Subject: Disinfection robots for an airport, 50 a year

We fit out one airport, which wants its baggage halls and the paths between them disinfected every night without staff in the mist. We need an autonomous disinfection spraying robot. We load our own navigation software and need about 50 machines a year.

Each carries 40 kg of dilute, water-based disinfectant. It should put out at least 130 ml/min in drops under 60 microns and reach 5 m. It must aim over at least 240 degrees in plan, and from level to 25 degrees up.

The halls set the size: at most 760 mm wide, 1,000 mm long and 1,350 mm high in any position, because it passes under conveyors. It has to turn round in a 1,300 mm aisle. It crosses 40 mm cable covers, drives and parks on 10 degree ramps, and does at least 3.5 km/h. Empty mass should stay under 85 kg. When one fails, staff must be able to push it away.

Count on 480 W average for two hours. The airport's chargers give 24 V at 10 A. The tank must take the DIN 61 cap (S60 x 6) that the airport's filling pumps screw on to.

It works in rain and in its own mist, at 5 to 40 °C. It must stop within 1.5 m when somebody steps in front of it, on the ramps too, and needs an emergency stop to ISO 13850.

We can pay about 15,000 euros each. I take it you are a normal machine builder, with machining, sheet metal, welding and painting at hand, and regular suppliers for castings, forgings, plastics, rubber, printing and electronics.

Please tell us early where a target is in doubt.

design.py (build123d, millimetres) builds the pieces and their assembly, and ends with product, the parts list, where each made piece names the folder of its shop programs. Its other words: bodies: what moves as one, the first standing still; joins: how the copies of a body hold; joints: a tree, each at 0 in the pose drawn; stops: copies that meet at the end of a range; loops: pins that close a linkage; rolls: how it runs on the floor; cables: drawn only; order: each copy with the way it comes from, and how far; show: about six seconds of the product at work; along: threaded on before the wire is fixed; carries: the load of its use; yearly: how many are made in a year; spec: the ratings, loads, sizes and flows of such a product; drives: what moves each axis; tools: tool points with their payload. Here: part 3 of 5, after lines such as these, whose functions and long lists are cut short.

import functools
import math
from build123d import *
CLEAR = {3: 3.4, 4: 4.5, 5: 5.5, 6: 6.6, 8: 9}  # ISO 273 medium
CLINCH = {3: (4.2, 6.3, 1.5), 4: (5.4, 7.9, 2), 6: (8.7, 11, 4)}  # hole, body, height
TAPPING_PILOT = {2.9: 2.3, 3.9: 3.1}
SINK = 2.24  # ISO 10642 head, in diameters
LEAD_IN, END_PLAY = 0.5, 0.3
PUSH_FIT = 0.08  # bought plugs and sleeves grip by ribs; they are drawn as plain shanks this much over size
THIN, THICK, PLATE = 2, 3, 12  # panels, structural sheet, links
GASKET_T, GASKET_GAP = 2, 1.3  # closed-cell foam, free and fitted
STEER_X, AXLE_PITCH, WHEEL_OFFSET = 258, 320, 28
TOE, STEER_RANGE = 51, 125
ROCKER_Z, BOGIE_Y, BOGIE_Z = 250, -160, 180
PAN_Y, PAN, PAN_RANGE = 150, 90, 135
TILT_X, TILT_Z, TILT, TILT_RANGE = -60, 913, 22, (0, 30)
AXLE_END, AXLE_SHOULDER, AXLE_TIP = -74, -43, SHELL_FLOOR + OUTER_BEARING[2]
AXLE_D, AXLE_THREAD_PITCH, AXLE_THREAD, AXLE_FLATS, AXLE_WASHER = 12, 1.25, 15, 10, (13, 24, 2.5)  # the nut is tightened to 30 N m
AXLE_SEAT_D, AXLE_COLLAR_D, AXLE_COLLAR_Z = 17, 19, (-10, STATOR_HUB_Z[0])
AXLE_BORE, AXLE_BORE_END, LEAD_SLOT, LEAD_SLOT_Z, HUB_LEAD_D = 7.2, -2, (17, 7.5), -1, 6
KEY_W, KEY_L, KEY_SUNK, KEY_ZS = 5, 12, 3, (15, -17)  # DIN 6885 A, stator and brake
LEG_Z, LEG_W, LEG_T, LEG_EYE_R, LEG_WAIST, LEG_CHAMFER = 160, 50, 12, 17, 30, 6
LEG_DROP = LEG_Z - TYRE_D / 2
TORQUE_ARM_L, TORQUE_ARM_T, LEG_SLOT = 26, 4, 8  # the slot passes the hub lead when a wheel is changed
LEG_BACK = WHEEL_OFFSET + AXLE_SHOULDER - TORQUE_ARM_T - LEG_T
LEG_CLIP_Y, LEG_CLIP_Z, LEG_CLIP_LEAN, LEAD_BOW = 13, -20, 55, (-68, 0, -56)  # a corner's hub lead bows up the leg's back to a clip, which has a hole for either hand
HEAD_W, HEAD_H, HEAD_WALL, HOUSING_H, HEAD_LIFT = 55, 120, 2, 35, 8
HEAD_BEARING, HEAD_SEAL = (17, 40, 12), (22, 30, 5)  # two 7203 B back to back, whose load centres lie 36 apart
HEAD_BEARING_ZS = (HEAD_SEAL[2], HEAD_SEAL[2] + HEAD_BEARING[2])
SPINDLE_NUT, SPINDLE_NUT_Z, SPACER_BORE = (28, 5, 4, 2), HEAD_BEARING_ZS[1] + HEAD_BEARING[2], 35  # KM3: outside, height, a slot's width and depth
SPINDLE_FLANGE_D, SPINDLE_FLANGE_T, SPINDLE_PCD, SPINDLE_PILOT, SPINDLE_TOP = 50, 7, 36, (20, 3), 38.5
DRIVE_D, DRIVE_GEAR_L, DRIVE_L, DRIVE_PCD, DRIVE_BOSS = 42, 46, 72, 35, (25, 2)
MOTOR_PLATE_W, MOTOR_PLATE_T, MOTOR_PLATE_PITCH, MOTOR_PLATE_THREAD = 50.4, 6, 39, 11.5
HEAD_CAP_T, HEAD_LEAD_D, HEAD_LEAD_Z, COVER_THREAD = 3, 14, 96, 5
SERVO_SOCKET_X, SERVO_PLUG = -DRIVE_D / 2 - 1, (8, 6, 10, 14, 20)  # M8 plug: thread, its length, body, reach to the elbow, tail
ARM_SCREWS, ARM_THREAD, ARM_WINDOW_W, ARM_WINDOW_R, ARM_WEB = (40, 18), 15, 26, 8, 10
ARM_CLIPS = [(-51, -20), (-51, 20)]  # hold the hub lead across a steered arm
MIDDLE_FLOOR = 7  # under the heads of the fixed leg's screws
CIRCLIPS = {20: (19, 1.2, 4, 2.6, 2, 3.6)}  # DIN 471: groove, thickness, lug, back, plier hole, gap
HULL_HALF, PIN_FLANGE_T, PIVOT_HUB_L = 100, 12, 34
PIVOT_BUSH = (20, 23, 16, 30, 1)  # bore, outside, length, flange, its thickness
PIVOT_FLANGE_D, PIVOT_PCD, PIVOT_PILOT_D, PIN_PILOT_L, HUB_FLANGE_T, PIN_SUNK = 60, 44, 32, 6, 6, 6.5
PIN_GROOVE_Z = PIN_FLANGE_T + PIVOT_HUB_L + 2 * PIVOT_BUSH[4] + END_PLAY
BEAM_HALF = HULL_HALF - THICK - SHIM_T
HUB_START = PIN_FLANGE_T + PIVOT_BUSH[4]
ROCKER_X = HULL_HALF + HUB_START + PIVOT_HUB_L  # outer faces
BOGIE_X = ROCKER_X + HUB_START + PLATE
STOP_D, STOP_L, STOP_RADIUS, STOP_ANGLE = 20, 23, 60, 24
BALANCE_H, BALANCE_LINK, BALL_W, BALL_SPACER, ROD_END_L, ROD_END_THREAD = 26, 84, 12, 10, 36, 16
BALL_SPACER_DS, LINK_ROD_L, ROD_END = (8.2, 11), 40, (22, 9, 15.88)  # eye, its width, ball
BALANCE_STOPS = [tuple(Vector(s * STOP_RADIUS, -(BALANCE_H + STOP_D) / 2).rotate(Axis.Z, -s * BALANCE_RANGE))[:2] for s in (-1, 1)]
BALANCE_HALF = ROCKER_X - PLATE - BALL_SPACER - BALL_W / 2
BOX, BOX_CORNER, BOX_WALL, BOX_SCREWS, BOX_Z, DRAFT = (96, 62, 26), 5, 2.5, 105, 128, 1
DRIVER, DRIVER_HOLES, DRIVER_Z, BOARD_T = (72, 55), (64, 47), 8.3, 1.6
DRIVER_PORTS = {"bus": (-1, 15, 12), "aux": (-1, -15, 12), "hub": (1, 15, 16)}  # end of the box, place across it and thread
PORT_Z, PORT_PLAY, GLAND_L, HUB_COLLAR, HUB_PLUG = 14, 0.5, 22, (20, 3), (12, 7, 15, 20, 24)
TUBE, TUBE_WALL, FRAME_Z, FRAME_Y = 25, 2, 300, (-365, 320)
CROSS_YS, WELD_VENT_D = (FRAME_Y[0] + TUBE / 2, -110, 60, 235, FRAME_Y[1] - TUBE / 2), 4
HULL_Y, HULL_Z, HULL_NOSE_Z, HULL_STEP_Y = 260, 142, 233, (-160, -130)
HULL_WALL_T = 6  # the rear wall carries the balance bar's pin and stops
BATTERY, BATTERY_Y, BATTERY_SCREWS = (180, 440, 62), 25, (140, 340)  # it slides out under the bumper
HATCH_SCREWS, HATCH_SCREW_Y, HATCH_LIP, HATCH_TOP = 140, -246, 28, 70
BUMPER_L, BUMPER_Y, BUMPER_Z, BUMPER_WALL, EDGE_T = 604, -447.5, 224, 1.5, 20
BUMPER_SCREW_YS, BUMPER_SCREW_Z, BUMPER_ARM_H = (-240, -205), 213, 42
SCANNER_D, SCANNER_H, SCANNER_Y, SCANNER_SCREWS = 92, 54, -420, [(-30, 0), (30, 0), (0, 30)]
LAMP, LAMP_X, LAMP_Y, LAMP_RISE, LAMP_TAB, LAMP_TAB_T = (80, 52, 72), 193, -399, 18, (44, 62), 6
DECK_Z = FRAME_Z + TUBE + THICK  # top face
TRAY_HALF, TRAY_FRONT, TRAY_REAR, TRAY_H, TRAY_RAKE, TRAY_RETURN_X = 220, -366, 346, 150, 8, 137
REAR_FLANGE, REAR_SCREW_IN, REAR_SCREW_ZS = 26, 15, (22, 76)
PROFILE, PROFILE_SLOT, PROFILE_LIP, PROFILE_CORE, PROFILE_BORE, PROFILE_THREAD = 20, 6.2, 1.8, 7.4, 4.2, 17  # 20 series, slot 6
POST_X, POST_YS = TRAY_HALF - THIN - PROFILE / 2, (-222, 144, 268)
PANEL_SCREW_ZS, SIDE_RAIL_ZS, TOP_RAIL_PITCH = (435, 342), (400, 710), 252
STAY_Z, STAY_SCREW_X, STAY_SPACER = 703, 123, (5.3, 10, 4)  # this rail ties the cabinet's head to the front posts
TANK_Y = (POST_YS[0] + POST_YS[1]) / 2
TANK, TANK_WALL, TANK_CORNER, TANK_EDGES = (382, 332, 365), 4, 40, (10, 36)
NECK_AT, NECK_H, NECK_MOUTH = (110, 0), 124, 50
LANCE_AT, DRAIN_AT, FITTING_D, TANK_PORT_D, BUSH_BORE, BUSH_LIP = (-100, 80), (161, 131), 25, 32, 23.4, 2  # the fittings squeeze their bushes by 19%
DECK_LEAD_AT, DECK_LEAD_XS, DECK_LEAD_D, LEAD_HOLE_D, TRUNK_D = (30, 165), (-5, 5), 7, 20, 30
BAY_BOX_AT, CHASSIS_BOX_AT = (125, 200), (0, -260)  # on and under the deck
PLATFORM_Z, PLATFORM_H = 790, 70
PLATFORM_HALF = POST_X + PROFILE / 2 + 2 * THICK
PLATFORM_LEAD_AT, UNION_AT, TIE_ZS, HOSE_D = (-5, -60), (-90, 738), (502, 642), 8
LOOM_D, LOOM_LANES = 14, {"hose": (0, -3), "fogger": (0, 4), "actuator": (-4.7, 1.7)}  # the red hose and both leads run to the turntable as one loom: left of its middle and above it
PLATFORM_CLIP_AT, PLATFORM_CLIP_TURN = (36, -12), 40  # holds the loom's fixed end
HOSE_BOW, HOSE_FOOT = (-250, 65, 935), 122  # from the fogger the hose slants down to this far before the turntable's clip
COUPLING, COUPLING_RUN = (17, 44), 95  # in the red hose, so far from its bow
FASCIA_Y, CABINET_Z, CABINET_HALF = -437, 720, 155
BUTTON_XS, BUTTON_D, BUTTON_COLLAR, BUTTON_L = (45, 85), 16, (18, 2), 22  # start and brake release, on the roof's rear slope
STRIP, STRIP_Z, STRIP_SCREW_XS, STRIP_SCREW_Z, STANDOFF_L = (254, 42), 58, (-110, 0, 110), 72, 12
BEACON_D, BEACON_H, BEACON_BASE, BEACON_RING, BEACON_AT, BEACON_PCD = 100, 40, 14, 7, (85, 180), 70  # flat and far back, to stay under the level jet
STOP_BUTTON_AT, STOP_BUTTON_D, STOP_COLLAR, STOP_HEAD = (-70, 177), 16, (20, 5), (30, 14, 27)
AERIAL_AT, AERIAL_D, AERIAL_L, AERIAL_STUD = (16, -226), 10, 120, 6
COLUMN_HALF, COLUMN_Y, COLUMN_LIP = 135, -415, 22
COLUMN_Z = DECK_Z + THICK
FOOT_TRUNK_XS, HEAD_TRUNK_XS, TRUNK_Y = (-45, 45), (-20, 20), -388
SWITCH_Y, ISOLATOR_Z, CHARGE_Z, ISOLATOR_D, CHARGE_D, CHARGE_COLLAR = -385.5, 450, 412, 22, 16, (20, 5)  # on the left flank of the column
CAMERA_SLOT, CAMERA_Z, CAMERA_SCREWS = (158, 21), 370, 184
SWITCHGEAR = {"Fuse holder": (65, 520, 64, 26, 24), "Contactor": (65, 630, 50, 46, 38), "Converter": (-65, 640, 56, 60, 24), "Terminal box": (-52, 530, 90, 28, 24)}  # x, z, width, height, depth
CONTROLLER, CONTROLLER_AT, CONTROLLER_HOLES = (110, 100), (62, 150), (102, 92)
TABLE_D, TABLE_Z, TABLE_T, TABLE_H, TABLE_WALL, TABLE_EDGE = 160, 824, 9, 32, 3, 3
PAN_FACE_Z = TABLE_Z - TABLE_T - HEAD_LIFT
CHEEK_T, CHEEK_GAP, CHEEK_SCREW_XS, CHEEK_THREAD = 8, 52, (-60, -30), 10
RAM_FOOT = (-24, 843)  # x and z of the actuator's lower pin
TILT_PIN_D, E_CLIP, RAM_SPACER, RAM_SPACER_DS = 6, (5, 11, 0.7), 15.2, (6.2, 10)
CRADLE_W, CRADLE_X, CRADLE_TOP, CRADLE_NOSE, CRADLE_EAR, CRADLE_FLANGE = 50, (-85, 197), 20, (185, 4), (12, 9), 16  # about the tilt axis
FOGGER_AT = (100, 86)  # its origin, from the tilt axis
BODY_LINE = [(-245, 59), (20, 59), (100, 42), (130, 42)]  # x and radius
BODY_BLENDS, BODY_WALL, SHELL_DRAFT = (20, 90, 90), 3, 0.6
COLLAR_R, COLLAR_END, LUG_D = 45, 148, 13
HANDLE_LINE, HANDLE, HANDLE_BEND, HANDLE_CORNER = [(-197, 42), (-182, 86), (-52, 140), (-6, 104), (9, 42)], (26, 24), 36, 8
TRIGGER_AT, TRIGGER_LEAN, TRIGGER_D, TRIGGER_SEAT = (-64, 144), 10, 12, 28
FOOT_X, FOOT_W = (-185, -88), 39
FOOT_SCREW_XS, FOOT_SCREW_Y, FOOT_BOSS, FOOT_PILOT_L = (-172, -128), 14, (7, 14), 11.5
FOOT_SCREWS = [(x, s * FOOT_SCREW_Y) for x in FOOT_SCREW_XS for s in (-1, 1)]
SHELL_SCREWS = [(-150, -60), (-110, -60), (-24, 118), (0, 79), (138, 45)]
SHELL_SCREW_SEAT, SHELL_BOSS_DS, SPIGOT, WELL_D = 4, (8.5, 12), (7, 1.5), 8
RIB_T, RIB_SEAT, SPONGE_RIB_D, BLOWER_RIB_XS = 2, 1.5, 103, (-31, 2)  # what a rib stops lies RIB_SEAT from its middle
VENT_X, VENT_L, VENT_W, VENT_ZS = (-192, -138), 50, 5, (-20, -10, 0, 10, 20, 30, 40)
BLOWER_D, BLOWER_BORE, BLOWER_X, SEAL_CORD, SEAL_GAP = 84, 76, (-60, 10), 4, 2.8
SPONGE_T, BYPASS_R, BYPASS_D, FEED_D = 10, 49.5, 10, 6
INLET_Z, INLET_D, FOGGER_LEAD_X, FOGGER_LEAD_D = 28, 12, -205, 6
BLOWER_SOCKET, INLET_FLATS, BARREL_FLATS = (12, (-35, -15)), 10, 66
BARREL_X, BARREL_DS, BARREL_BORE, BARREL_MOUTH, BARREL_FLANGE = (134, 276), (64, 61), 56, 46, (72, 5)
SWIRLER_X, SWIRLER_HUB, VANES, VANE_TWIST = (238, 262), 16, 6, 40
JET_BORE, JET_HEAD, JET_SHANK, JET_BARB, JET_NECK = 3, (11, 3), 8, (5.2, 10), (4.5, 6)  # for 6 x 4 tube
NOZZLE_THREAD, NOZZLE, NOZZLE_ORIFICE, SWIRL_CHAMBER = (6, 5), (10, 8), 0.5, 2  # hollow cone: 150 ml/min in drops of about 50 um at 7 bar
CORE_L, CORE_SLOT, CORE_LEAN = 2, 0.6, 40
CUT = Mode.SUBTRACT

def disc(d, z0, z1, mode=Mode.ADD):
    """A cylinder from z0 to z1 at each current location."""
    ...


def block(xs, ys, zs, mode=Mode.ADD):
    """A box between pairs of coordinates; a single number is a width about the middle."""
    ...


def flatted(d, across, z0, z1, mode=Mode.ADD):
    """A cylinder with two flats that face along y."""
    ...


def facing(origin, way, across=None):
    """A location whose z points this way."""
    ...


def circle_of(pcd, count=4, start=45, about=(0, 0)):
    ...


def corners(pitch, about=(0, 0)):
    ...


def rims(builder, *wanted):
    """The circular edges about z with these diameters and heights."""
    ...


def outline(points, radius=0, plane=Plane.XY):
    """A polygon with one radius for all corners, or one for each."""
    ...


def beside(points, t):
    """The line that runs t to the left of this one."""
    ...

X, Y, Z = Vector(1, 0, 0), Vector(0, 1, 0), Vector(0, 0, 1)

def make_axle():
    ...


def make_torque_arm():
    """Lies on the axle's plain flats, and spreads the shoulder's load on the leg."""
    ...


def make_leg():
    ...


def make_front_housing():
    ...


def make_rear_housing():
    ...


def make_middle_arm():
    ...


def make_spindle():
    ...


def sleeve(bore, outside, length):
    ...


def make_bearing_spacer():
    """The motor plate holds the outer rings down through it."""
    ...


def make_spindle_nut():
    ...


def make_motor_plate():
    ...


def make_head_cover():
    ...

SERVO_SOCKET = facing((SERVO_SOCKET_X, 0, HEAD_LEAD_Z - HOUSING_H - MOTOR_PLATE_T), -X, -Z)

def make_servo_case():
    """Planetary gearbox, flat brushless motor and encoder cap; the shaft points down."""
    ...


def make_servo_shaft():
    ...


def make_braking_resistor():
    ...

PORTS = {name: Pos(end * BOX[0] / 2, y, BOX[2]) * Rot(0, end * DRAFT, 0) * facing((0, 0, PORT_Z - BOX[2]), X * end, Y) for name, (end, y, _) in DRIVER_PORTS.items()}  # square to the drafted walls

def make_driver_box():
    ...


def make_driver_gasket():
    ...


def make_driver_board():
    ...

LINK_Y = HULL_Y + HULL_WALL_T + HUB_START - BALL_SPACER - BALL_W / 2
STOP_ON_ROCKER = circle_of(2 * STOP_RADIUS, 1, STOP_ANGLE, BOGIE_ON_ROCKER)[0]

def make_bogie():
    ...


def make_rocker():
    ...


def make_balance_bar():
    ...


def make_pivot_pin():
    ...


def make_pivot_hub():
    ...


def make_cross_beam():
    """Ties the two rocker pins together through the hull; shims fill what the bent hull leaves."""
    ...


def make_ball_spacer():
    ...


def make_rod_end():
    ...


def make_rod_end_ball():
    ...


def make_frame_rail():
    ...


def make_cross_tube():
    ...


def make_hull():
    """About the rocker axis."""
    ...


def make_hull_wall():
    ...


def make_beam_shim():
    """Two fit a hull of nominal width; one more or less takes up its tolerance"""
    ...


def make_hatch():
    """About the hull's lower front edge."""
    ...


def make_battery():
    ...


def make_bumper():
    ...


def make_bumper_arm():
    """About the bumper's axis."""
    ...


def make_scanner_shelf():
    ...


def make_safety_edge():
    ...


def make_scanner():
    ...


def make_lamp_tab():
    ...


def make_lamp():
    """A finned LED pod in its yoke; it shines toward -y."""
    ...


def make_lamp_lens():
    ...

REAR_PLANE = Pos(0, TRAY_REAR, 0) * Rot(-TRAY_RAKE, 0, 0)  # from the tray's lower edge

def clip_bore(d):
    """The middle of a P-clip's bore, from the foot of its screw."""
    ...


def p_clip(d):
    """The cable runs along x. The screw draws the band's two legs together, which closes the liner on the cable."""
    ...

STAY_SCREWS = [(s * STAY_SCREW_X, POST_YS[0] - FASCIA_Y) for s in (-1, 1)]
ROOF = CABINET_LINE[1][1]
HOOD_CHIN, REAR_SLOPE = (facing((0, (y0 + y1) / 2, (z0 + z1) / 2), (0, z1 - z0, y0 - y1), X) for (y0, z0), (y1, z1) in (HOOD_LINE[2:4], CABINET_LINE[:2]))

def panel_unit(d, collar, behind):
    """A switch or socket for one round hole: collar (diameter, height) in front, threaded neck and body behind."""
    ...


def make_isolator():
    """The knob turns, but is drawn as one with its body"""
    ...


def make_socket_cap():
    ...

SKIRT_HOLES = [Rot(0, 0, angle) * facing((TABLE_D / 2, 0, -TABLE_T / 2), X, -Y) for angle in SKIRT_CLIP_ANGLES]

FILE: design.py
# ---------------------------------------------------------------- fogger

SPONGE_X = BLOWER_X[0] - 2 * RIB_SEAT - SPONGE_T
TRIGGER = Pos(TRIGGER_AT[0], 0, TRIGGER_AT[1]) * Rot(0, -TRIGGER_LEAN, 0)
SOLE_Z = CRADLE_TOP - FOGGER_AT[1]
RIBS = {SPONGE_X - RIB_SEAT: SPONGE_RIB_D, BLOWER_X[0] - RIB_SEAT: BLOWER_BORE, **dict.fromkeys(BLOWER_RIB_XS, BLOWER_D), BLOWER_X[1] + SEAL_GAP + RIB_SEAT: BLOWER_BORE,
        BARREL_X[0] - RIB_SEAT: BARREL_BORE, BARREL_X[0] + BARREL_FLANGE[1] + RIB_SEAT: BARREL_DS[0]}  # x and bore


def fogger_body(inset):
    """The round body so far under its skin, with draft on both ends."""
    (rear, radius), neck = BODY_LINE[0], BODY_LINE[-1][0]
    line = beside([(rear - 1, 0), (rear - 1, radius), *BODY_LINE[1:], (neck + 2, COLLAR_R), (COLLAR_END + 1, COLLAR_R), (COLLAR_END + 1, 0)], -inset)
    with BuildPart() as body:
        revolve(outline(line, [0, BODY_BLENDS[0] - inset, BODY_BLENDS[1] - inset, BODY_BLENDS[2] + inset, 0, 0, 0 if inset else 6, 0], Plane.XZ), Axis.X)
        with BuildSketch(Plane.XZ):
            with Locations(((rear + COLLAR_END) / 2, 0)):
                Rectangle(COLLAR_END - rear - 2 * inset, 3 * radius)
        extrude(amount=radius + 1, taper=SHELL_DRAFT, mode=Mode.INTERSECT)
    return body.part


def fogger_handle(inset):
    (x0, z0), (x1, z1) = HANDLE_LINE[:2]
    (w, t), r = (size / 2 - inset for size in HANDLE), HANDLE_CORNER - inset
    edge = t - w * math.tan(math.radians(DRAFT))
    with BuildPart() as handle:
        with BuildLine(Plane.XZ) as spine:
            FilletPolyline(*HANDLE_LINE, radius=HANDLE_BEND)
        sweep(outline([(0, t), (-w, edge), (-w, -edge), (0, -t)], [0, r, r, 0], Plane((x0, 0, z0), x_dir=Y, z_dir=(x1 - x0, 0, z1 - z0))), spine.wire())
    return handle.part


def fogger_foot(inset, floor):
    with BuildPart() as foot:
        with BuildSketch(Plane.XZ):
            with Locations((sum(FOOT_X) / 2, floor / 2)):
                Rectangle(FOOT_X[1] - FOOT_X[0] - 2 * inset, -floor)
        extrude(amount=FOOT_W / 2 - inset, taper=DRAFT)
        split(bisect_by=Plane.XY.offset(SOLE_Z))  # the flat sole
    return foot.part


@functools.cache
def fogger_skin():
    """The outside of the right half, still solid."""
    with BuildPart() as skin:
        add([fogger_body(0), fogger_handle(0), fogger_foot(0, SOLE_Z - 1)])
        with BuildSketch(Plane.XZ):  # lug on the collar
            with Locations(SHELL_SCREWS[-1]):
                Circle(LUG_D / 2)
        extrude(amount=HANDLE[0] / 2, taper=DRAFT)
        with BuildSketch(TRIGGER * Plane.XZ.location):  # seat of the switch
            Rectangle(TRIGGER_SEAT, 10, align=(Align.CENTER, Align.MIN))
        extrude(amount=HANDLE[0], taper=-DRAFT, mode=CUT)
    return skin.part


def fogger_room(boss):
    """What the core takes out of the right half: the room between the ribs and screw bosses, and every opening."""
    rear, radius = BODY_LINE[0]
    with BuildPart() as room:
        add(fogger_handle(BODY_WALL))
        with BuildSketch(Plane.XZ):  # the handle is shut off from the blower's pressure side
            with Locations((HANDLE_LINE[-1][0], radius / 2)):
                Rectangle(2 * HANDLE[1], radius)
            with Locations(Location(TRIGGER_AT, TRIGGER_LEAN)):
                Rectangle(TRIGGER_SEAT + 2 * BODY_WALL, 2 * BODY_WALL)
        extrude(amount=HANDLE[0], taper=-DRAFT, mode=CUT)
        add([fogger_body(BODY_WALL), fogger_foot(BODY_WALL, SOLE_Z + BODY_WALL)])
        with BuildSketch(Plane.XZ):
            with Locations([(x, 0) for x in RIBS]):
                Rectangle(RIB_T, 2 * radius - BODY_WALL)
            with Locations(SHELL_SCREWS):
                Circle(boss / 2)
        extrude(amount=radius, taper=-SHELL_DRAFT, mode=CUT)
        with BuildSketch(Plane.XZ.offset(FOOT_SCREW_Y - FOOT_BOSS[0] / 2)):
            with Locations([(x, SOLE_Z) for x in FOOT_SCREW_XS]):
                Rectangle(FOOT_BOSS[0], 2 * FOOT_BOSS[1])
        extrude(amount=FOOT_W / 2, taper=-DRAFT, mode=CUT)
        with Locations(Plane.YZ):
            for x, bore in RIBS.items():
                disc(bore, x - RIB_T, x + RIB_T)
            disc(BARREL_DS[0], COLLAR_END - BODY_WALL - 1, COLLAR_END)
            block(BLOWER_SOCKET[0] + 0.2, (BODY_WALL + 1 - radius, 0), (BLOWER_RIB_XS[0] - RIB_T, BLOWER_RIB_XS[0] + RIB_T))  # this notch keeps the blower from turning
            with Locations((0, BYPASS_R)):
                disc(FEED_D - 0.2, SPONGE_X - 2 * RIB_T, BLOWER_X[1] + SEAL_GAP + 2 * RIB_T)
            with Locations((0, -BYPASS_R)):
                disc(BYPASS_D, SPONGE_X - 2 * RIB_T, BLOWER_X[0] + 1)
            with Locations(Location((0, INLET_Z), 90)):
                flatted(INLET_D, INLET_FLATS, rear, rear + BODY_WALL + 1)
        with BuildSketch(Plane.XZ.offset(BARREL_FLATS / 2 + 0.1)):  # two webs bear on the barrel's flat
            with Locations([(BARREL_X[0] + BARREL_FLANGE[1] / 2, z) for z in (-10, 10)]):
                Rectangle(BARREL_FLANGE[1] + 2 * RIB_SEAT, RIB_T)
        extrude(amount=COLLAR_R - BARREL_FLATS / 2, taper=-SHELL_DRAFT, mode=CUT)
        with Locations((FOGGER_LEAD_X, 0)):
            disc(FOGGER_LEAD_D - 0.2, -radius - 1, 0)  # the halves grip the lead
        with Locations(TRIGGER):
            disc(TRIGGER_D, -2 * BODY_WALL, 1)
        with BuildSketch(Plane.XZ):  # air intake
            with Locations([(x, z) for x in VENT_X for z in VENT_ZS]):
                SlotOverall(VENT_L, VENT_W)
        extrude(amount=radius + 1, taper=SHELL_DRAFT)
    return room.part


def screw_wells():
    """The shell screws' heads lie in these, in the left half."""
    with BuildPart() as wells:
        with BuildSketch(Plane.XZ.offset(-SHELL_SCREW_SEAT)):
            with Locations(SHELL_SCREWS):
                Circle(WELL_D / 2)
        extrude(amount=-HANDLE[0], taper=-DRAFT)
    return wells.part


def make_fogger_half_right():
    with BuildPart() as half:
        add(fogger_skin())
        add(fogger_room(SHELL_BOSS_DS[0]), mode=CUT)
        for x, z in SHELL_SCREWS:
            with Locations(facing((x, 0, z), -Y)):
                disc(SPIGOT[0] - 0.2, 0.2 - SPIGOT[1], 0)  # locates the other half
            with BuildSketch(Plane.XZ.offset(-SPIGOT[1])):
                with Locations((x, z)):
                    Circle(TAPPING_PILOT[3.9] / 2 + 0.05)
            extrude(amount=(FOOT_W if z < 0 else HANDLE[0]) / 2 - BODY_WALL + SPIGOT[1], taper=SHELL_DRAFT, mode=CUT)
        with Locations(FOOT_SCREWS):
            disc(TAPPING_PILOT[3.9], SOLE_Z, SOLE_Z + FOOT_PILOT_L, CUT)
    return half.part


def make_fogger_half_left():
    with BuildPart() as half:
        add(fogger_skin())
        add(fogger_room(SHELL_BOSS_DS[1]), mode=CUT)
        mirror(about=Plane.XZ, mode=Mode.REPLACE)
        add(screw_wells(), mode=CUT)
        with Locations([facing((x, 0, z), Y) for x, z in SHELL_SCREWS]):
            disc(SPIGOT[0], 0, SPIGOT[1], CUT)
            disc(CLEAR[4], 0, SHELL_SCREW_SEAT, CUT)
        with Locations(FOOT_SCREWS):
            disc(TAPPING_PILOT[3.9], SOLE_Z, SOLE_Z + FOOT_PILOT_L, CUT)
    return half.part


def make_barrel():
    """Along z, in the fogger's lengths."""
    (root, tip), (flange, t), seat = BARREL_X, BARREL_FLANGE, SWIRLER_X[1]
    section = [(BARREL_BORE / 2, root), (BARREL_DS[0] / 2, root), (BARREL_DS[0] / 2, COLLAR_END + 2), (BARREL_DS[1] / 2, tip),
               (BARREL_MOUTH / 2, tip), (BARREL_MOUTH / 2, seat + 7), (BARREL_BORE / 2, seat)]
    with BuildPart() as barrel:
        revolve(outline(section, [0, 0, 0, 6, 0, 0, 0], Plane.XZ), Axis.Z)
        flatted(flange, BARREL_FLATS, root, root + t)
        disc(BARREL_BORE, root, root + t, CUT)
        chamfer(rims(barrel, (BARREL_BORE, root)), LEAD_IN)
    return barrel.part


def make_swirler():
    length, outside = SWIRLER_X[1] - SWIRLER_X[0], BARREL_BORE - 0.3
    with BuildPart() as swirler:
        disc(outside, 0, length)
        disc(outside - 4, 0, length, CUT)
        disc(SWIRLER_HUB, 0, length)
        with BuildSketch(mode=Mode.PRIVATE) as roots:
            with PolarLocations((outside + SWIRLER_HUB) / 4 - 1, VANES, 10):
                Rectangle((outside - SWIRLER_HUB) / 2, 2)
        for root in roots.faces():
            add(Solid.extrude_linear_with_rotation(root, (0, 0, 0), (0, 0, length), VANE_TWIST))
        Hole(JET_SHANK / 2 + 0.15)
    return swirler.part

def make_jet():
    """The head seats on the swirler's hub at z = 0."""
    hub, (head, tip), (barb, tail) = SWIRLER_X[1] - SWIRLER_X[0], JET_HEAD, JET_BARB
    with BuildPart() as jet:
        disc(head, 0, tip)
        disc(JET_SHANK, -hub / 2, 0)
        disc(JET_NECK[0], -hub / 2 - JET_NECK[1], -hub / 2)
        disc(barb, -hub / 2 - tail, -hub / 2 - JET_NECK[1])
        chamfer(rims(jet, (head, tip), (barb, -hub / 2 - tail)), LEAD_IN)
        disc(NOZZLE_THREAD[0], tip - NOZZLE_THREAD[1] - 1, tip, CUT)
        Hole(JET_BORE / 2)
    return jet.part


def make_nozzle():
    """Screws into the jet from the barrel's mouth. Two slanted slots in its core spin the liquid in the chamber behind the orifice; the core is drawn as one with the cap"""
    (thread, nose), (across, tip) = NOZZLE_THREAD, NOZZLE
    throat = tip - NOZZLE_ORIFICE
    core = throat - SWIRL_CHAMBER
    with BuildPart() as nozzle:
        hexagon(across, 0, tip / 2)
        disc(across - 1, 0, tip)
        chamfer(rims(nozzle, (across - 1, tip)), 2)
        disc(thread, -nose, 0)
        disc(JET_BORE, -nose, core - CORE_L, CUT)
        disc(JET_BORE, core, throat - SWIRL_CHAMBER / 2, CUT)
        with Locations((0, 0, throat)):
            Cone(JET_BORE / 2, NOZZLE_ORIFICE / 2, SWIRL_CHAMBER / 2, align=(Align.CENTER, Align.CENTER, Align.MAX), mode=CUT)
        disc(NOZZLE_ORIFICE, throat, tip, CUT)
        with Locations((0, 0, core - CORE_L / 2)):
            with PolarLocations(JET_BORE / 2 - CORE_SLOT, 2):
                Box(CORE_SLOT, CORE_SLOT, 1.6 * CORE_L, rotation=(CORE_LEAN, 0, 0), mode=CUT)
    return nozzle.part


def make_intake_sponge():
    radius = BODY_LINE[0][1] - BODY_WALL
    with BuildPart() as sponge:
        with BuildSketch():
            Circle(radius)
            with GridLocations(0, 2 * radius, 1, 2):
                SlotCenterToCenter(2 * (radius - BYPASS_R), BYPASS_D, rotation=90, mode=CUT)
        extrude(amount=SPONGE_T)
    return sponge.part


def make_blower_duct():
    """Duct, guide vanes and motor, along z."""
    x0, x1 = BLOWER_X
    with BuildPart() as duct:
        disc(BLOWER_D, x0, x1)
        disc(BLOWER_BORE, x0, x1 - 4, CUT)
        disc(BLOWER_BORE, x1, x1 + 2 * SEAL_GAP)  # the seal sits on this spigot
        Hole(BLOWER_BORE / 2 - 2)
        disc(36, x0 + 28, x1 + 15)
        fillet(rims(duct, (36, x1 + 15)), 14)
        with PolarLocations(28, 5, -90):
            block(22, 2, (x0 + 34, x1 - 6))
        block(BLOWER_SOCKET[0], (-BYPASS_R - 4, 1 - BLOWER_D / 2), BLOWER_SOCKET[1])  # driver and keyed socket
        disc(5.1, x0 + 28, x0 + 50, CUT)
    return duct.part


def make_blower_rotor():
    x0 = BLOWER_X[0]
    with BuildPart() as rotor:
        disc(36, x0 + 3, x0 + 27)
        fillet(rims(rotor, (36, x0 + 3)), 8)
        disc(5, x0 + 27, x0 + 50)
        with Locations((0, 0, x0 + 19)):
            with PolarLocations(26, 9):
                Box(21, 1.5, 16, rotation=(40, 0, 0))
    return rotor.part


def make_inlet_elbow():
    """A bulkhead elbow: the wall lies from z = 0 to its thickness, the hose comes from -x."""
    with BuildPart() as elbow:
        disc(INLET_D + 5, -16, 0)
        with Locations(Rot(0, 0, 90)):
            flatted(INLET_D, INLET_FLATS, 0, BODY_WALL + 1)
        disc(INLET_D + 5, BODY_WALL + 0.1, BODY_WALL + 8)
        with Locations(facing((0, 0, -9), -X)):
            disc(INLET_D + 1, 0, 20)
    return elbow.part


def make_blower_switch():
    """The rocker tips, but is drawn as one with its body"""
    with BuildPart() as switch:
        disc(TRIGGER_D, -12, 0)
        disc(TRIGGER_D + 2, -2 * BODY_WALL, -BODY_WALL - 0.15)
        extrude(outline([(-13, 0), (13, 0), (13, 10), (0, 8), (-13, 7)], [0, 0, 3, 0, 3], Plane.XZ), 9, both=True)
    return switch.part


# ---------------------------------------------------------------- standard parts

KEY_SIZE = {3: 2.5, 4: 3, 5: 4, 6: 5, 8: 6}


def hexagon(across, z0, z1, mode=Mode.ADD):
    with BuildSketch(Plane.XY.offset(z0)) as flats:
        RegularPolygon(across / 2, 6, major_radius=False)
    extrude(flats.sketch, z1 - z0, mode=mode)


@functools.cache
def cap_screw(d, length):
    with BuildPart() as screw:
        disc({3: 5.5, 4: 7, 5: 8.5, 6: 10, 8: 13}[d], 0, d)
        disc(d, -length, 0)
        hexagon(KEY_SIZE[d], 0.45 * d, d, CUT)
    return screw.part


@functools.cache
def button_screw(d, length):
    radius, high = {3: 5.7, 4: 7.6, 5: 9.5, 6: 10.5}[d] / 2, 0.55 * d
    with BuildPart() as screw:
        with BuildSketch(Plane.XZ):
            with BuildLine():
                Polyline((0.42 * radius, high), (0, high), (0, 0), (radius, 0), (radius, 0.15 * high))
                RadiusArc((radius, 0.15 * high), (0.42 * radius, high), -1.1 * radius)
            make_face()
        revolve(axis=Axis.Z)
        disc(d, -length, 0)
        hexagon(0.62 * d, 0.3 * high, high, CUT)
    return screw.part


@functools.cache
def sunk_screw(d, length):
    with BuildPart() as screw:
        Cone(d / 2, SINK * d / 2, (SINK - 1) * d / 2, align=(Align.CENTER, Align.CENTER, Align.MAX))
        disc(d, -length, 0)
        hexagon(0.62 * d, -0.4 * d, 0, CUT)
    return screw.part


@functools.cache
def tapping_screw(d, length):
    with BuildPart() as screw:
        revolve(outline([(0, -length), (0.1 * d, -length), (d / 2, 0.8 * d - length), (d / 2, 0), (0.95 * d, 0), (0.95 * d, 0.83 * d), (0, 0.83 * d)], [0, 0, 0, 0, 0, 0.35 * d, 0], Plane.XZ), Axis.Z)
        with PolarLocations(0, 2, angular_range=180):
            block(d, 0.2 * d, (0.4 * d, d), CUT)
    return screw.part


@functools.cache
def nut(d, across, high, collar=0):
    with BuildPart() as body:
        hexagon(across, 0, high)
        if collar:
            disc(across - 1, high, high + collar)
        Hole(d / 2)
    return body.part


@functools.cache
def clinch_nut(d):
    hole, body, high = CLINCH[d]
    with BuildPart() as insert:
        disc(body, 0, high)
        disc(hole, -0.9, 0)
        Hole(d / 2)
    return insert.part


def make_stud():
    with BuildPart() as pin:
        disc(4, 0, 10)
    return pin.part


def make_thumb_screw():
    with BuildPart() as screw:
        disc(16, 6, 9.5)
        with PolarLocations(16 / 2, 24):
            Hole(0.4)
        disc(8, 0, 6)
        disc(4, -10, 0)
    return screw.part


def inner_ring(bore, outside, width):
    return sleeve(bore, bore + 0.32 * (outside - bore), width)


def outer_ring(bore, outside, width):
    return sleeve(bore + 0.32 * (outside - bore) + 0.6, outside, width)


def lip_seal(d, outside, w):
    """DIN 3760 A; the air side lies on z = 0."""
    r, room = d / 2, (outside - d) / 2
    case = [(0.93, 0), (1, 0.1), (1, 0.9), (0.93, 1), (0.76, 1), (0.72, 0.95), (0.72, 0.28)]
    lip = [(0.3, 0.28), (0.25, 0.42), (0.3, 0.56), (0.3, 0.76), (0.36, 0.8), (0.36, 0.88), (0.3, 0.95), (0.23, 0.95), (0, 0.72), (0.205, 0.28), (0.22, 0)]
    with BuildPart() as seal:
        with BuildSketch(Plane.XZ):
            Polygon(*[(r + a * room, b * w) for a, b in case], *[(r + a * w, b * w) for a, b in lip], align=None)
            with Locations((r + 0.34 * w, 0.66 * w)):
                Circle(0.07 * w)  # garter spring
        revolve(axis=Axis.Z)
    return seal.part


def flanged_bush(bore, outside, length, flange, t):
    with BuildPart() as bush:
        disc(flange, 0, t)
        disc(outside, t - length, 0)
        chamfer(rims(bush, (outside, t - length)), 0.4)
        Hole(bore / 2)
    return bush.part


def circlip(d):
    groove, t, lug, back, hole, gap = CIRCLIPS[d]
    inner, across = groove / 2, gap / 2 + hole
    with BuildPart() as ring:
        with BuildSketch() as flat:
            with Locations((0, 0.2 * back)):
                Circle(inner + 0.8 * back)
            with Locations((-across, -0.6 * inner), (across, -0.6 * inner)):
                Rectangle(2 * hole, inner + lug, align=(Align.CENTER, Align.MAX))
            Circle(inner + lug, mode=Mode.INTERSECT)
            Circle(inner, mode=CUT)
            Rectangle(gap, inner + 2 * lug, align=(Align.CENTER, Align.MAX), mode=CUT)
            fillet(flat.vertices(), 0.15 * back)
            with Locations([(s * across, -math.sqrt((inner + lug - hole) ** 2 - across**2)) for s in (-1, 1)]):
                Circle(hole / 2, mode=CUT)
        extrude(amount=t)
    return ring.part


def make_e_clip():
    groove, outside, t = E_CLIP
    with BuildPart() as clip:
        disc(outside, 0, t)
        Hole(groove / 2)
        block((0, outside), 0.82 * groove, (0, t), CUT)
    return clip.part


def make_lead_sleeve():
    with BuildPart() as bush:
        disc(AXLE_BORE + PUSH_FIT, AXLE_END, KEY_ZS[1])
        disc(AXLE_BORE + 2, AXLE_END - 2, AXLE_END)
        disc(HUB_LEAD_D, AXLE_END - 2, KEY_ZS[1], CUT)
    return bush.part


def make_key():
    with BuildPart() as key:
        with BuildSketch(Plane.ZX.offset(AXLE_SEAT_D / 2 - KEY_SUNK)):
            SlotOverall(KEY_L, KEY_W)
        extrude(amount=KEY_W)
    return key.part


def make_link_rod():
    with BuildPart() as rod:
        disc(8, -LINK_ROD_L, 0)
    return rod.part


def make_blower_seal():
    with BuildPart() as ring:
        Torus((BLOWER_BORE + SEAL_CORD) / 2, SEAL_CORD / 2)
    return ring.part


def grommet(hole, bore, panel, flange, t):
    """The panel lies below z = 0."""
    with BuildPart() as ring:
        disc(flange, 0, t)
        disc(flange, -panel - t, -panel)
        fillet(ring.edges().filter_by(GeomType.CIRCLE), 0.4 * t)
        disc(hole, -panel, 0)
        Hole(bore / 2)
        fillet(rims(ring, (bore, t), (bore, -panel - t)), 0.2 * t)
    return ring.part


def make_deck_seal():
    """A closed grommet that grips the pump bay's two cables."""
    with BuildPart() as seal:
        add(grommet(TRUNK_D, 24, THICK, 34, 2))
        disc(TRUNK_D, -THICK, 0)
        with Locations([(x, 0) for x in DECK_LEAD_XS]):
            disc(DECK_LEAD_D + 2, 0, 6)
            Hole(DECK_LEAD_D / 2)
    return seal.part


def tube_plug(width, wall):
    shank = width - 2 * wall + PUSH_FIT
    with BuildPart() as plug:
        with BuildSketch():
            RectangleRounded(width, width, wall)
        extrude(amount=HEAD_CAP_T)
        block(shank, shank, (-10, 0))
        block(shank - 4, shank - 4, (-10, 0), CUT)
    return plug.part


def angled_plug(thread, nose, body, reach, tail):
    """Its coupling screw enters the socket below z = 0, and its lead leaves along +x."""
    with BuildPart() as plug:
        disc(thread, -nose, 0)
        disc(body, 0, reach + body / 2)
        chamfer(rims(plug, (body, reach + body / 2)), LEAD_IN)
        with Locations(facing((0, 0, reach), X)):
            disc(0.8 * body, 0, tail)
    return plug.part


def make_hub_socket():
    with BuildPart() as socket:
        disc(HUB_COLLAR[0], 0, HUB_COLLAR[1])
        disc(DRIVER_PORTS["hub"][2], -8, 0)
        disc(HUB_PLUG[0], HUB_COLLAR[1] - HUB_PLUG[1] - 1, HUB_COLLAR[1], CUT)
    return socket.part


def make_gland():
    with BuildPart() as gland:
        disc(DRIVER_PORTS["bus"][2], -8, GLAND_L)
        hexagon(15, 0, 3.5)
        disc(16.8, 5.5, 16)
        with Locations((0, 0, 16)):
            Cone(16.8 / 2, 12 / 2, GLAND_L - 16, align=(Align.CENTER, Align.CENTER, Align.MIN))
        Hole(6 / 2)
    return gland.part


# ---------------------------------------------------------------- places

SIDES = (-1, 1)  # right, left
STATIONS = [(s, row) for row in (-1, 1, 0) for s in SIDES]  # front, rear, middle
FLIP = Rot(180, 0, 0)


def up(z):
    return Pos(0, 0, z)


def axis_of(place, way=Z):
    return (place * Pos(way)).position - place.position


def pattern(frames, points, z, turn=Location()):
    """These points at height z in each of the frames."""
    return [frame * Pos(*p, z) * turn for frame in frames for p in points]


def link_place(s, outer, y, z):
    return facing((outer - PLATE if s > 0 else -outer, y, z), X, Y)


def link_face(row):
    return ROCKER_X if row > 0 else BOGIE_X


def box_place(s, row):
    """The front boxes hang inside their link, the others outside."""
    x, way = (BOGIE_X - PLATE - BOX[2] - GASKET_GAP, s) if row < 0 else (link_face(row) + BOX[2] + GASKET_GAP, -s)
    return facing((s * x, row * AXLE_PITCH, BOX_Z), X * way, Y * (row or 1))


WORLD = Location()
HEADS = [Pos(s * STEER_X, row * AXLE_PITCH, LEG_Z + HEAD_LIFT * abs(row)) * Rot(0, 0, 90 - 90 * s) for s, row in STATIONS]
LEGS = [Pos(s * STEER_X, row * AXLE_PITCH, LEG_Z) * Rot(0, 0, 90 - 90 * s + s * row * TOE) for s, row in STATIONS]
WHEELS = [leg * Pos(WHEEL_OFFSET, 0, -LEG_DROP) * Rot(0, 90, 0) for leg in LEGS]
LEG_BACKS = [wheel * up(LEG_BACK - WHEEL_OFFSET) * FLIP for wheel in WHEELS]
ARM_ROOTS = [head * facing((link_face(row) - STEER_X, 0, HOUSING_H / 2), -X, Y) for head, (_, row) in zip(HEADS, STATIONS)]
INWARD = [-s * row for s, row in STATIONS[:4]]  # the sign of a steering head's y toward the middle wheel
LEAD_CLIPS = [[leg * facing((LEG_BACK, inward * LEG_CLIP_Y, LEG_CLIP_Z), -X, Y) * Rot(0, 0, -inward * LEG_CLIP_LEAN), *pattern([head], ARM_CLIPS[::-inward], HOUSING_H, Rot(0, 0, 90))] for leg, head, inward in zip(LEGS, HEADS, INWARD)]
BOXES = [box_place(*station) for station in STATIONS]
GLANDS = [box * PORTS[name] for box in BOXES for name in ("bus", "aux")]
HUB_SOCKETS = [box * PORTS["hub"] for box in BOXES]
HUB_PLUGS = [facing(socket.position, axis_of(socket), Z if row else -Z) * up(HUB_COLLAR[1]) for socket, (_, row) in zip(HUB_SOCKETS, STATIONS)]
PAN_HEAD = facing((0, PAN_Y, PAN_FACE_Z), -Z, -X)
SWIVELS = [*HEADS[:4], PAN_HEAD]
SPINDLES = [*(leg * up(HEAD_LIFT) for leg in LEGS[:4]), PAN_HEAD]
COVERS = [head * Rot(0, 0, 180) for head in HEADS]  # the plugs face outward, clear of the frame
MOTOR_PLATES = [head * up(HOUSING_H) for head in (*COVERS[:4], PAN_HEAD, *COVERS[4:])]
SERVO_PLUGS = [plate * up(MOTOR_PLATE_T) * SERVO_SOCKET for plate in MOTOR_PLATES]

HULL_WALL = facing((0, HULL_Y + HULL_WALL_T, ROCKER_Z), -Y, X)
PINS = [*(facing((s * HULL_HALF, 0, ROCKER_Z), X * s, Y) for s in SIDES), HULL_WALL * FLIP, *(facing((s * ROCKER_X, BOGIE_Y, BOGIE_Z), X * s, Y) for s in SIDES)]  # rockers, balance bar, bogies
PIVOTS = [*(pin * up(HUB_START + PIVOT_HUB_L) * FLIP for pin in PINS[:2]), *(pin * up(HUB_START) for pin in PINS[2:])]
STOPS = [*(facing((s * ROCKER_X, STOP_ON_ROCKER[0], ROCKER_Z + STOP_ON_ROCKER[1]), X * s) for s in SIDES), *pattern([HULL_WALL], BALANCE_STOPS, 0, FLIP)]
LINKS = [Pos(s * BALANCE_HALF, LINK_Y, ROCKER_Z) for s in SIDES]
BALLS = [*LINKS, *(link * facing((0, 0, -BALANCE_LINK), -Z, Y * s) for link, s in zip(LINKS, SIDES))]  # y points along the screw
HATCH = Pos(0, -HULL_Y, HULL_Z)
HATCH_HOLES = [(s * HATCH_SCREWS / 2, HATCH_SCREW_Y) for s in SIDES]
BUMPER = Pos(0, BUMPER_Y, BUMPER_Z)
BUMPER_HOLES = [facing((s * HULL_HALF, y, BUMPER_SCREW_Z), X * s) for s in SIDES for y in BUMPER_SCREW_YS]
SHELF = Pos(0, SCANNER_Y, BUMPER_Z + TUBE / 2)
LAMPS = [Pos(s * LAMP_X, LAMP_Y, FRAME_Z) for s in SIDES]

TRAY = up(DECK_Z - THICK)
REAR_HOLES = [TRAY * REAR_PLANE * facing((s * TRAY_HALF, -REAR_SCREW_IN, z), X * s) for s in SIDES for z in REAR_SCREW_ZS]
LOW_PANEL_HOLES = [facing((s * TRAY_HALF, POST_YS[0], PANEL_SCREW_ZS[1]), X * s, Z) for s in SIDES]
CROSS_RAILS = [*((y, PANEL_SCREW_ZS[0]) for y in POST_YS), *((TANK_Y + s * TOP_RAIL_PITCH / 2, SIDE_RAIL_ZS[1]) for s in SIDES), (POST_YS[0], STAY_Z)]
SIDE_RAILS = [(s * POST_X, z) for s in SIDES for z in SIDE_RAIL_ZS]
TANK_PLACE = Pos(0, TANK_Y, DECK_Z)
NECK = TANK_PLACE * Pos(*NECK_AT, TANK[2] + NECK_H)
LANCE, DRAIN = TANK_PLACE * Pos(*LANCE_AT, TANK[2]), TANK_PLACE * facing((*DRAIN_AT, 0), -Z, X)
PADS = [*(facing((s * (POST_X - PROFILE / 2), TANK_Y, SIDE_RAIL_ZS[0]), -X * s, Y) for s in SIDES),
        *(facing((0, y - s * PROFILE / 2, z), -Y * s, X) for s, (y, z) in zip(SIDES, CROSS_RAILS)), *(facing((0, y, z - PROFILE / 2), -Z, X) for y, z in CROSS_RAILS[3:5])]
SIDE_RAIL_HOLES = [facing((x, y + s * PROFILE / 2, z), Y * s) for s, y in zip(SIDES, POST_YS) for x, z in SIDE_RAILS]
CROSS_RAIL_HOLES = [facing((s * (POST_X + PROFILE / 2), y, z), X * s) for s in SIDES for y, z in CROSS_RAILS[3:]]
UNION = facing((-PLATFORM_HALF, *UNION_AT), -X, -Y)
JUNCTIONS = [Pos(*BAY_BOX_AT, DECK_Z), TRAY * Pos(*CHASSIS_BOX_AT) * FLIP]

CABINET = Pos(0, FASCIA_Y, CABINET_Z)
CANOPY = CABINET * up(GASKET_GAP)
STAYS = pattern([CABINET], STAY_SCREWS, -THICK - STAY_SPACER[2])
GEAR = {name: facing((x, COLUMN_Y + THIN, z), Y, X) for name, (x, z, *_) in SWITCHGEAR.items()}
CAMERA = facing((0, COLUMN_Y, CAMERA_Z), Y, X)
CAMERA_HOLES = [(s * CAMERA_SCREWS / 2, 0) for s in SIDES]
ISOLATOR, CHARGE_SOCKET = (facing((COLUMN_HALF, SWITCH_Y, z), X, Z) for z in (ISOLATOR_Z, CHARGE_Z))
TRUNKS = [*(Pos(x, TRUNK_Y, z) for xs, z in ((FOOT_TRUNK_XS, COLUMN_Z), (HEAD_TRUNK_XS, CABINET_Z)) for x in xs), Pos(*PLATFORM_LEAD_AT, PLATFORM_Z)]
DOOR_Y = TRAY_FRONT + GASKET_GAP + THIN
STANDOFFS = [*pattern([CAMERA], CAMERA_HOLES, 0), *pattern([CABINET], corners(CONTROLLER_HOLES, CONTROLLER_AT), -THICK), *(CANOPY * facing((x, 0, STRIP_SCREW_Z), Y) for x in STRIP_SCREW_XS)]
CONTROLLER_PLACE = CABINET * Pos(*CONTROLLER_AT, STANDOFF_L - THICK)
STRIP_PLACE = CANOPY * facing((0, STANDOFF_L + BOARD_T, STRIP_Z), -Y, X)
BEACON = CANOPY * Pos(*BEACON_AT, ROOF)
STOP_BUTTON = CANOPY * Pos(*STOP_BUTTON_AT, ROOF)
BUTTONS = [CANOPY * REAR_SLOPE * Pos(x, 0) for x in BUTTON_XS]
AERIALS = [CANOPY * facing((s * CABINET_HALF, *AERIAL_AT), X * s, Z) for s in SIDES]

TABLE = Pos(0, PAN_Y, TABLE_Z)
LOOM_CLIPS = [Pos(*PLATFORM_CLIP_AT, PLATFORM_Z) * Rot(0, 0, PLATFORM_CLIP_TURN), *(TABLE * hole for hole in SKIRT_HOLES)]
LOOM_BORES = [clip * clip_bore(LOOM_D) for clip in LOOM_CLIPS]  # x runs toward the fogger
CRADLE = Pos(TILT_X, PAN_Y, TILT_Z) * Rot(0, -TILT, 0)
FOGGER = CRADLE * Pos(FOGGER_AT[0], 0, FOGGER_AT[1])
BORE = FOGGER * Location(Plane.YZ)  # z along the barrel
INLET = BORE * Pos(0, INLET_Z, BODY_LINE[0][0])
SPOUT = [(INLET * Pos(x, 0, -9)).position for x in (-50, -20)]
HOSE_COUPLING = facing(HOSE_BOW, (up(LOOM_LANES["hose"][1]) * LOOM_BORES[2] * Pos(HOSE_FOOT, 0)).position - Vector(HOSE_BOW)) * up(COUPLING_RUN)
RAM_START = Vector(RAM_FOOT[0], PAN_Y, RAM_FOOT[1])
RAM_END = (CRADLE * Pos(CRADLE_NOSE[0], 0, CRADLE_NOSE[1])).position
RAM_WAY = (RAM_END - RAM_START).normalized()
HINGES = [facing(at, Y, X) for at in (CRADLE.position, RAM_START, RAM_END)]
HINGE_GRIPS = [CHEEK_GAP + 2 * CHEEK_T] * 2 + [CRADLE_W]


def at(places, piece):
    return [place * piece for place in places]


if __name__ == "__main__":
    assembly = Compound(children=[
        *at([Pos(s * POST_X, 0, FRAME_Z + TUBE / 2) for s in SIDES], make_frame_rail()),  # Frame rail
        *at([Pos(0, y, FRAME_Z + TUBE / 2) for y in CROSS_YS], make_cross_tube()),  # Cross tube
        *at([lamp * up(-LAMP_TAB_T) for lamp in LAMPS], make_lamp_tab()),  # Lamp tab
        up(ROCKER_Z) * make_hull(),  # Hull-1
        HULL_WALL * make_hull_wall(),  # Hull wall-1
        facing((0, 0, ROCKER_Z), X, Y) * make_cross_beam(),  # Cross beam-1
        *at([facing((s * BEAM_HALF, 0, ROCKER_Z), X * s, Y) for s in SIDES], make_beam_shim()),  # Beam shim
        Pos(0, BATTERY_Y, HULL_Z + THICK) * make_battery(),  # Battery-1
        *at(pattern([WORLD], corners(BATTERY_SCREWS, (0, BATTERY_Y)), HULL_Z, FLIP), button_screw(6, 12)),  # Battery screw
        HATCH * make_hatch(),  # Hatch-1
        *at(pattern([WORLD], HATCH_HOLES, HULL_Z - THIN, FLIP), nut(4, 7, 3.2, 1.8)),  # Hatch nut
        *at(pattern([WORLD], HATCH_HOLES, HULL_Z + THICK, FLIP), make_stud()),  # Hatch stud
        ISOLATOR * make_isolator(),  # Main switch-1
        ISOLATOR * up(-THIN) * FLIP * nut(ISOLATOR_D, 26, 2.5),  # Main switch nut-1
        CHARGE_SOCKET * panel_unit(CHARGE_D, CHARGE_COLLAR, 18),  # Charging socket-1
        CHARGE_SOCKET * up(-THIN) * FLIP * nut(CHARGE_D, 19, 2.5),  # Charging socket nut-1
        CHARGE_SOCKET * make_socket_cap(),  # Charging socket cap-1
        BUMPER * make_bumper(),  # Bumper-1
        *at([BUMPER * facing((x, 0, 0), X, Y) for x in (-HULL_HALF - THICK, HULL_HALF)], make_bumper_arm()),  # Bumper arm
        *at([BUMPER * facing((s * BUMPER_L / 2, 0, 0), X * s, Y) for s in SIDES], tube_plug(TUBE, BUMPER_WALL)),  # Bumper plug
        BUMPER * Pos(0, -TUBE / 2, 0) * make_safety_edge(),  # Safety edge-1
        *at([hole * up(-THICK) * FLIP for hole in BUMPER_HOLES], clinch_nut(6)),  # Bumper nut
        *at([hole * up(THICK) for hole in BUMPER_HOLES], button_screw(6, 12)),  # Bumper screw
        SHELF * make_scanner_shelf(),  # Scanner shelf-1
        SHELF * up(THICK) * make_scanner(),  # Scanner-1
        SHELF * up(THICK + 25) * sleeve(SCANNER_D - 14, SCANNER_D - 8, 11),  # Scanner window-1
        *at(pattern([SHELF], SCANNER_SCREWS, 0, FLIP), button_screw(4, 10)),  # Scanner screw
        *at(LAMPS, make_lamp()),  # Lamp
        *at(LAMPS, make_lamp_lens()),  # Lamp lens
        *at([lamp * up(-LAMP_TAB_T) * FLIP for lamp in LAMPS], button_screw(6, 16)),  # Lamp screw

        *at(PINS, make_pivot_pin()),  # Pivot pin
        *at(pattern(PINS[:3], circle_of(PIVOT_PCD), PIN_FLANGE_T - PIN_SUNK), cap_screw(6, 20)),  # Hull pin screw
        *at(pattern([HULL_WALL], circle_of(PIVOT_PCD), HULL_WALL_T), nut(6, 10, 5.2, 1.8)),  # Hull pin nut
        *at(pattern(PINS[3:], circle_of(PIVOT_PCD), PIN_FLANGE_T - PIN_SUNK), cap_screw(6, 16)),  # Bogie pin screw
        *at(PIVOTS, make_pivot_hub()),  # Pivot hub
        *at([hub * end for hub in PIVOTS for end in (FLIP, up(PIVOT_HUB_L))], flanged_bush(*PIVOT_BUSH)),  # Pivot bush
        *at(pattern(PIVOTS, circle_of(PIVOT_PCD), PLATE + HUB_FLANGE_T), cap_screw(6, 16)),  # Pivot hub screw
        *at([pin * up(PIN_GROOVE_Z) for pin in PINS], circlip(20)),  # Pivot circlip
        *at([link_place(s, ROCKER_X, 0, ROCKER_Z) for s in SIDES], make_rocker()),  # Rocker
        *at([link_place(s, BOGIE_X, BOGIE_Y, BOGIE_Z) for s in SIDES], make_bogie()),  # Bogie
        PIVOTS[2] * make_balance_bar(),  # Balance bar-1
        *at(STOPS, sleeve(8.2, 13, STOP_L)),  # Stop sleeve
        *at([stop * up(1) for stop in STOPS], sleeve(13, STOP_D, STOP_L - 2)),  # Stop rubber
        *at([stop * up(STOP_L) for stop in STOPS], cap_screw(8, 40)),  # Stop screw
        *at(pattern([HULL_WALL], BALANCE_STOPS, HULL_WALL_T), nut(8, 13, 6.8)),  # Stop nut
        *at(BALLS, make_rod_end()),  # Rod end
        *at(BALLS, make_rod_end_ball()),  # Rod end ball
        *at([ball * facing((0, BALL_W / 2, 0), Y) for ball in BALLS], make_ball_spacer()),  # Ball spacer
        *at([ball * facing((0, -BALL_W / 2, 0), -Y) for ball in BALLS], cap_screw(8, 35)),  # Rod end screw
        *at([link * up((LINK_ROD_L - BALANCE_LINK) / 2) for link in LINKS], make_link_rod()),  # Link rod
        *at([ball * up(-ROD_END_L) * FLIP for ball in BALLS], nut(8, 13, 4)),  # Jam nut

        *at(HEADS[:2], make_front_housing()),  # Front housing
        *at(HEADS[2:4], make_rear_housing()),  # Rear housing
        *at(HEADS[4:], make_middle_arm()),  # Middle arm
        *at(pattern(ARM_ROOTS, corners(ARM_SCREWS), PLATE), cap_screw(6, 25)),  # Arm screw
        *at(SPINDLES, make_spindle()),  # Spindle
        *at(pattern(SPINDLES, circle_of(SPINDLE_PCD), SPINDLE_FLANGE_T - HEAD_LIFT), sunk_screw(5, 16)),  # Spindle screw
        *at(SWIVELS, lip_seal(*HEAD_SEAL)),  # Spindle seal
        *at([head * up(z) for head in SWIVELS for z in HEAD_BEARING_ZS], outer_ring(*HEAD_BEARING)),  # Spindle bearing outer
        *at([head * up(z) for head in SPINDLES for z in HEAD_BEARING_ZS], inner_ring(*HEAD_BEARING)),  # Spindle bearing inner

        *at([head * up(SPINDLE_NUT_Z) for head in SWIVELS], make_bearing_spacer()),  # Bearing spacer
        *at([head * up(SPINDLE_NUT_Z) for head in SPINDLES], make_spindle_nut()),  # Spindle nut
        *at(MOTOR_PLATES, make_motor_plate()),  # Motor plate
        *at(pattern(MOTOR_PLATES, corners([MOTOR_PLATE_PITCH] * 2), MOTOR_PLATE_T), cap_screw(4, 16)),  # Motor plate screw
        *at(pattern(MOTOR_PLATES, circle_of(DRIVE_PCD), 0, FLIP), sunk_screw(3, 12)),  # Servo screw
        *at([plate * up(MOTOR_PLATE_T) for plate in MOTOR_PLATES[:5]], make_servo_case()),  # Servo
        *at([head * up(HOUSING_H + MOTOR_PLATE_T) for head in SPINDLES], make_servo_shaft()),  # Servo shaft
        *at([plate * up(MOTOR_PLATE_T) for plate in MOTOR_PLATES[5:]], make_braking_resistor()),  # Braking resistor
        *at(SERVO_PLUGS, angled_plug(*SERVO_PLUG)),  # Servo plug
        *at(COVERS, make_head_cover()),  # Head cover
        *at([head * up(HEAD_H - HEAD_CAP_T) for head in HEADS], tube_plug(HEAD_W, HEAD_WALL)),  # Head cap
        *at([head * facing((0, s * HEAD_W / 2, HOUSING_H + MOTOR_PLATE_T / 2), Y * s) for head in COVERS for s in SIDES], button_screw(3, 6)),  # Head cover screw
        *at([head * facing((-HEAD_W / 2, 0, HEAD_LEAD_Z), -X) for head in COVERS], grommet(HEAD_LEAD_D, SERVO_PLUG[2], HEAD_WALL, HEAD_LEAD_D + 4, 2)),  # Head grommet
        *at(BOXES, make_driver_box()),  # Driver box
        *at([box * up(BOX[2] + GASKET_GAP - GASKET_T) for box in BOXES], make_driver_gasket()),  # Driver gasket
        *at(GLANDS, make_gland()),  # Driver gland
        *at([gland * up(-BOX_WALL) * FLIP for gland in GLANDS], nut(DRIVER_PORTS["bus"][2], 15, 2.8)),  # Driver gland nut
        *at(HUB_SOCKETS, make_hub_socket()),  # Hub socket
        *at([socket * up(-BOX_WALL) * FLIP for socket in HUB_SOCKETS], nut(DRIVER_PORTS["hub"][2], 19, 2.5)),  # Hub socket nut
        *at(HUB_PLUGS, angled_plug(*HUB_PLUG)),  # Hub plug
        *at([box * up(DRIVER_Z) for box in BOXES], make_driver_board()),  # Driver board
        *at(pattern(BOXES, corners(DRIVER_HOLES), DRIVER_Z + BOARD_T), tapping_screw(2.9, 8)),  # Driver board screw
        *at(pattern(BOXES, [(s * BOX_SCREWS / 2, 0) for s in SIDES], BOX[2] - THICK, FLIP), button_screw(4, 12)),  # Driver box screw

        *at(LEGS, make_leg()),  # Leg
        *at(pattern(LEGS[4:], circle_of(SPINDLE_PCD), MIDDLE_FLOOR), cap_screw(5, 16)),  # Leg screw
        *at([wheel * up(AXLE_SHOULDER - TORQUE_ARM_T) for wheel in WHEELS], make_torque_arm()),  # Torque arm
        *at(pattern(LEG_BACKS, [(-TORQUE_ARM_L, 0)], 0), button_screw(4, 16)),  # Torque arm screw
        *at(LEG_BACKS, sleeve(*AXLE_WASHER)),  # Axle washer
        *at([back * up(AXLE_WASHER[2]) for back in LEG_BACKS], nut(AXLE_D, 18, 10.8)),  # Axle nut
        *at(WHEELS, make_axle()),  # Axle
        *at(WHEELS, make_lead_sleeve()),  # Lead sleeve
        *at([clip for clips in LEAD_CLIPS for clip in clips], p_clip(HUB_LEAD_D)),  # Lead clip
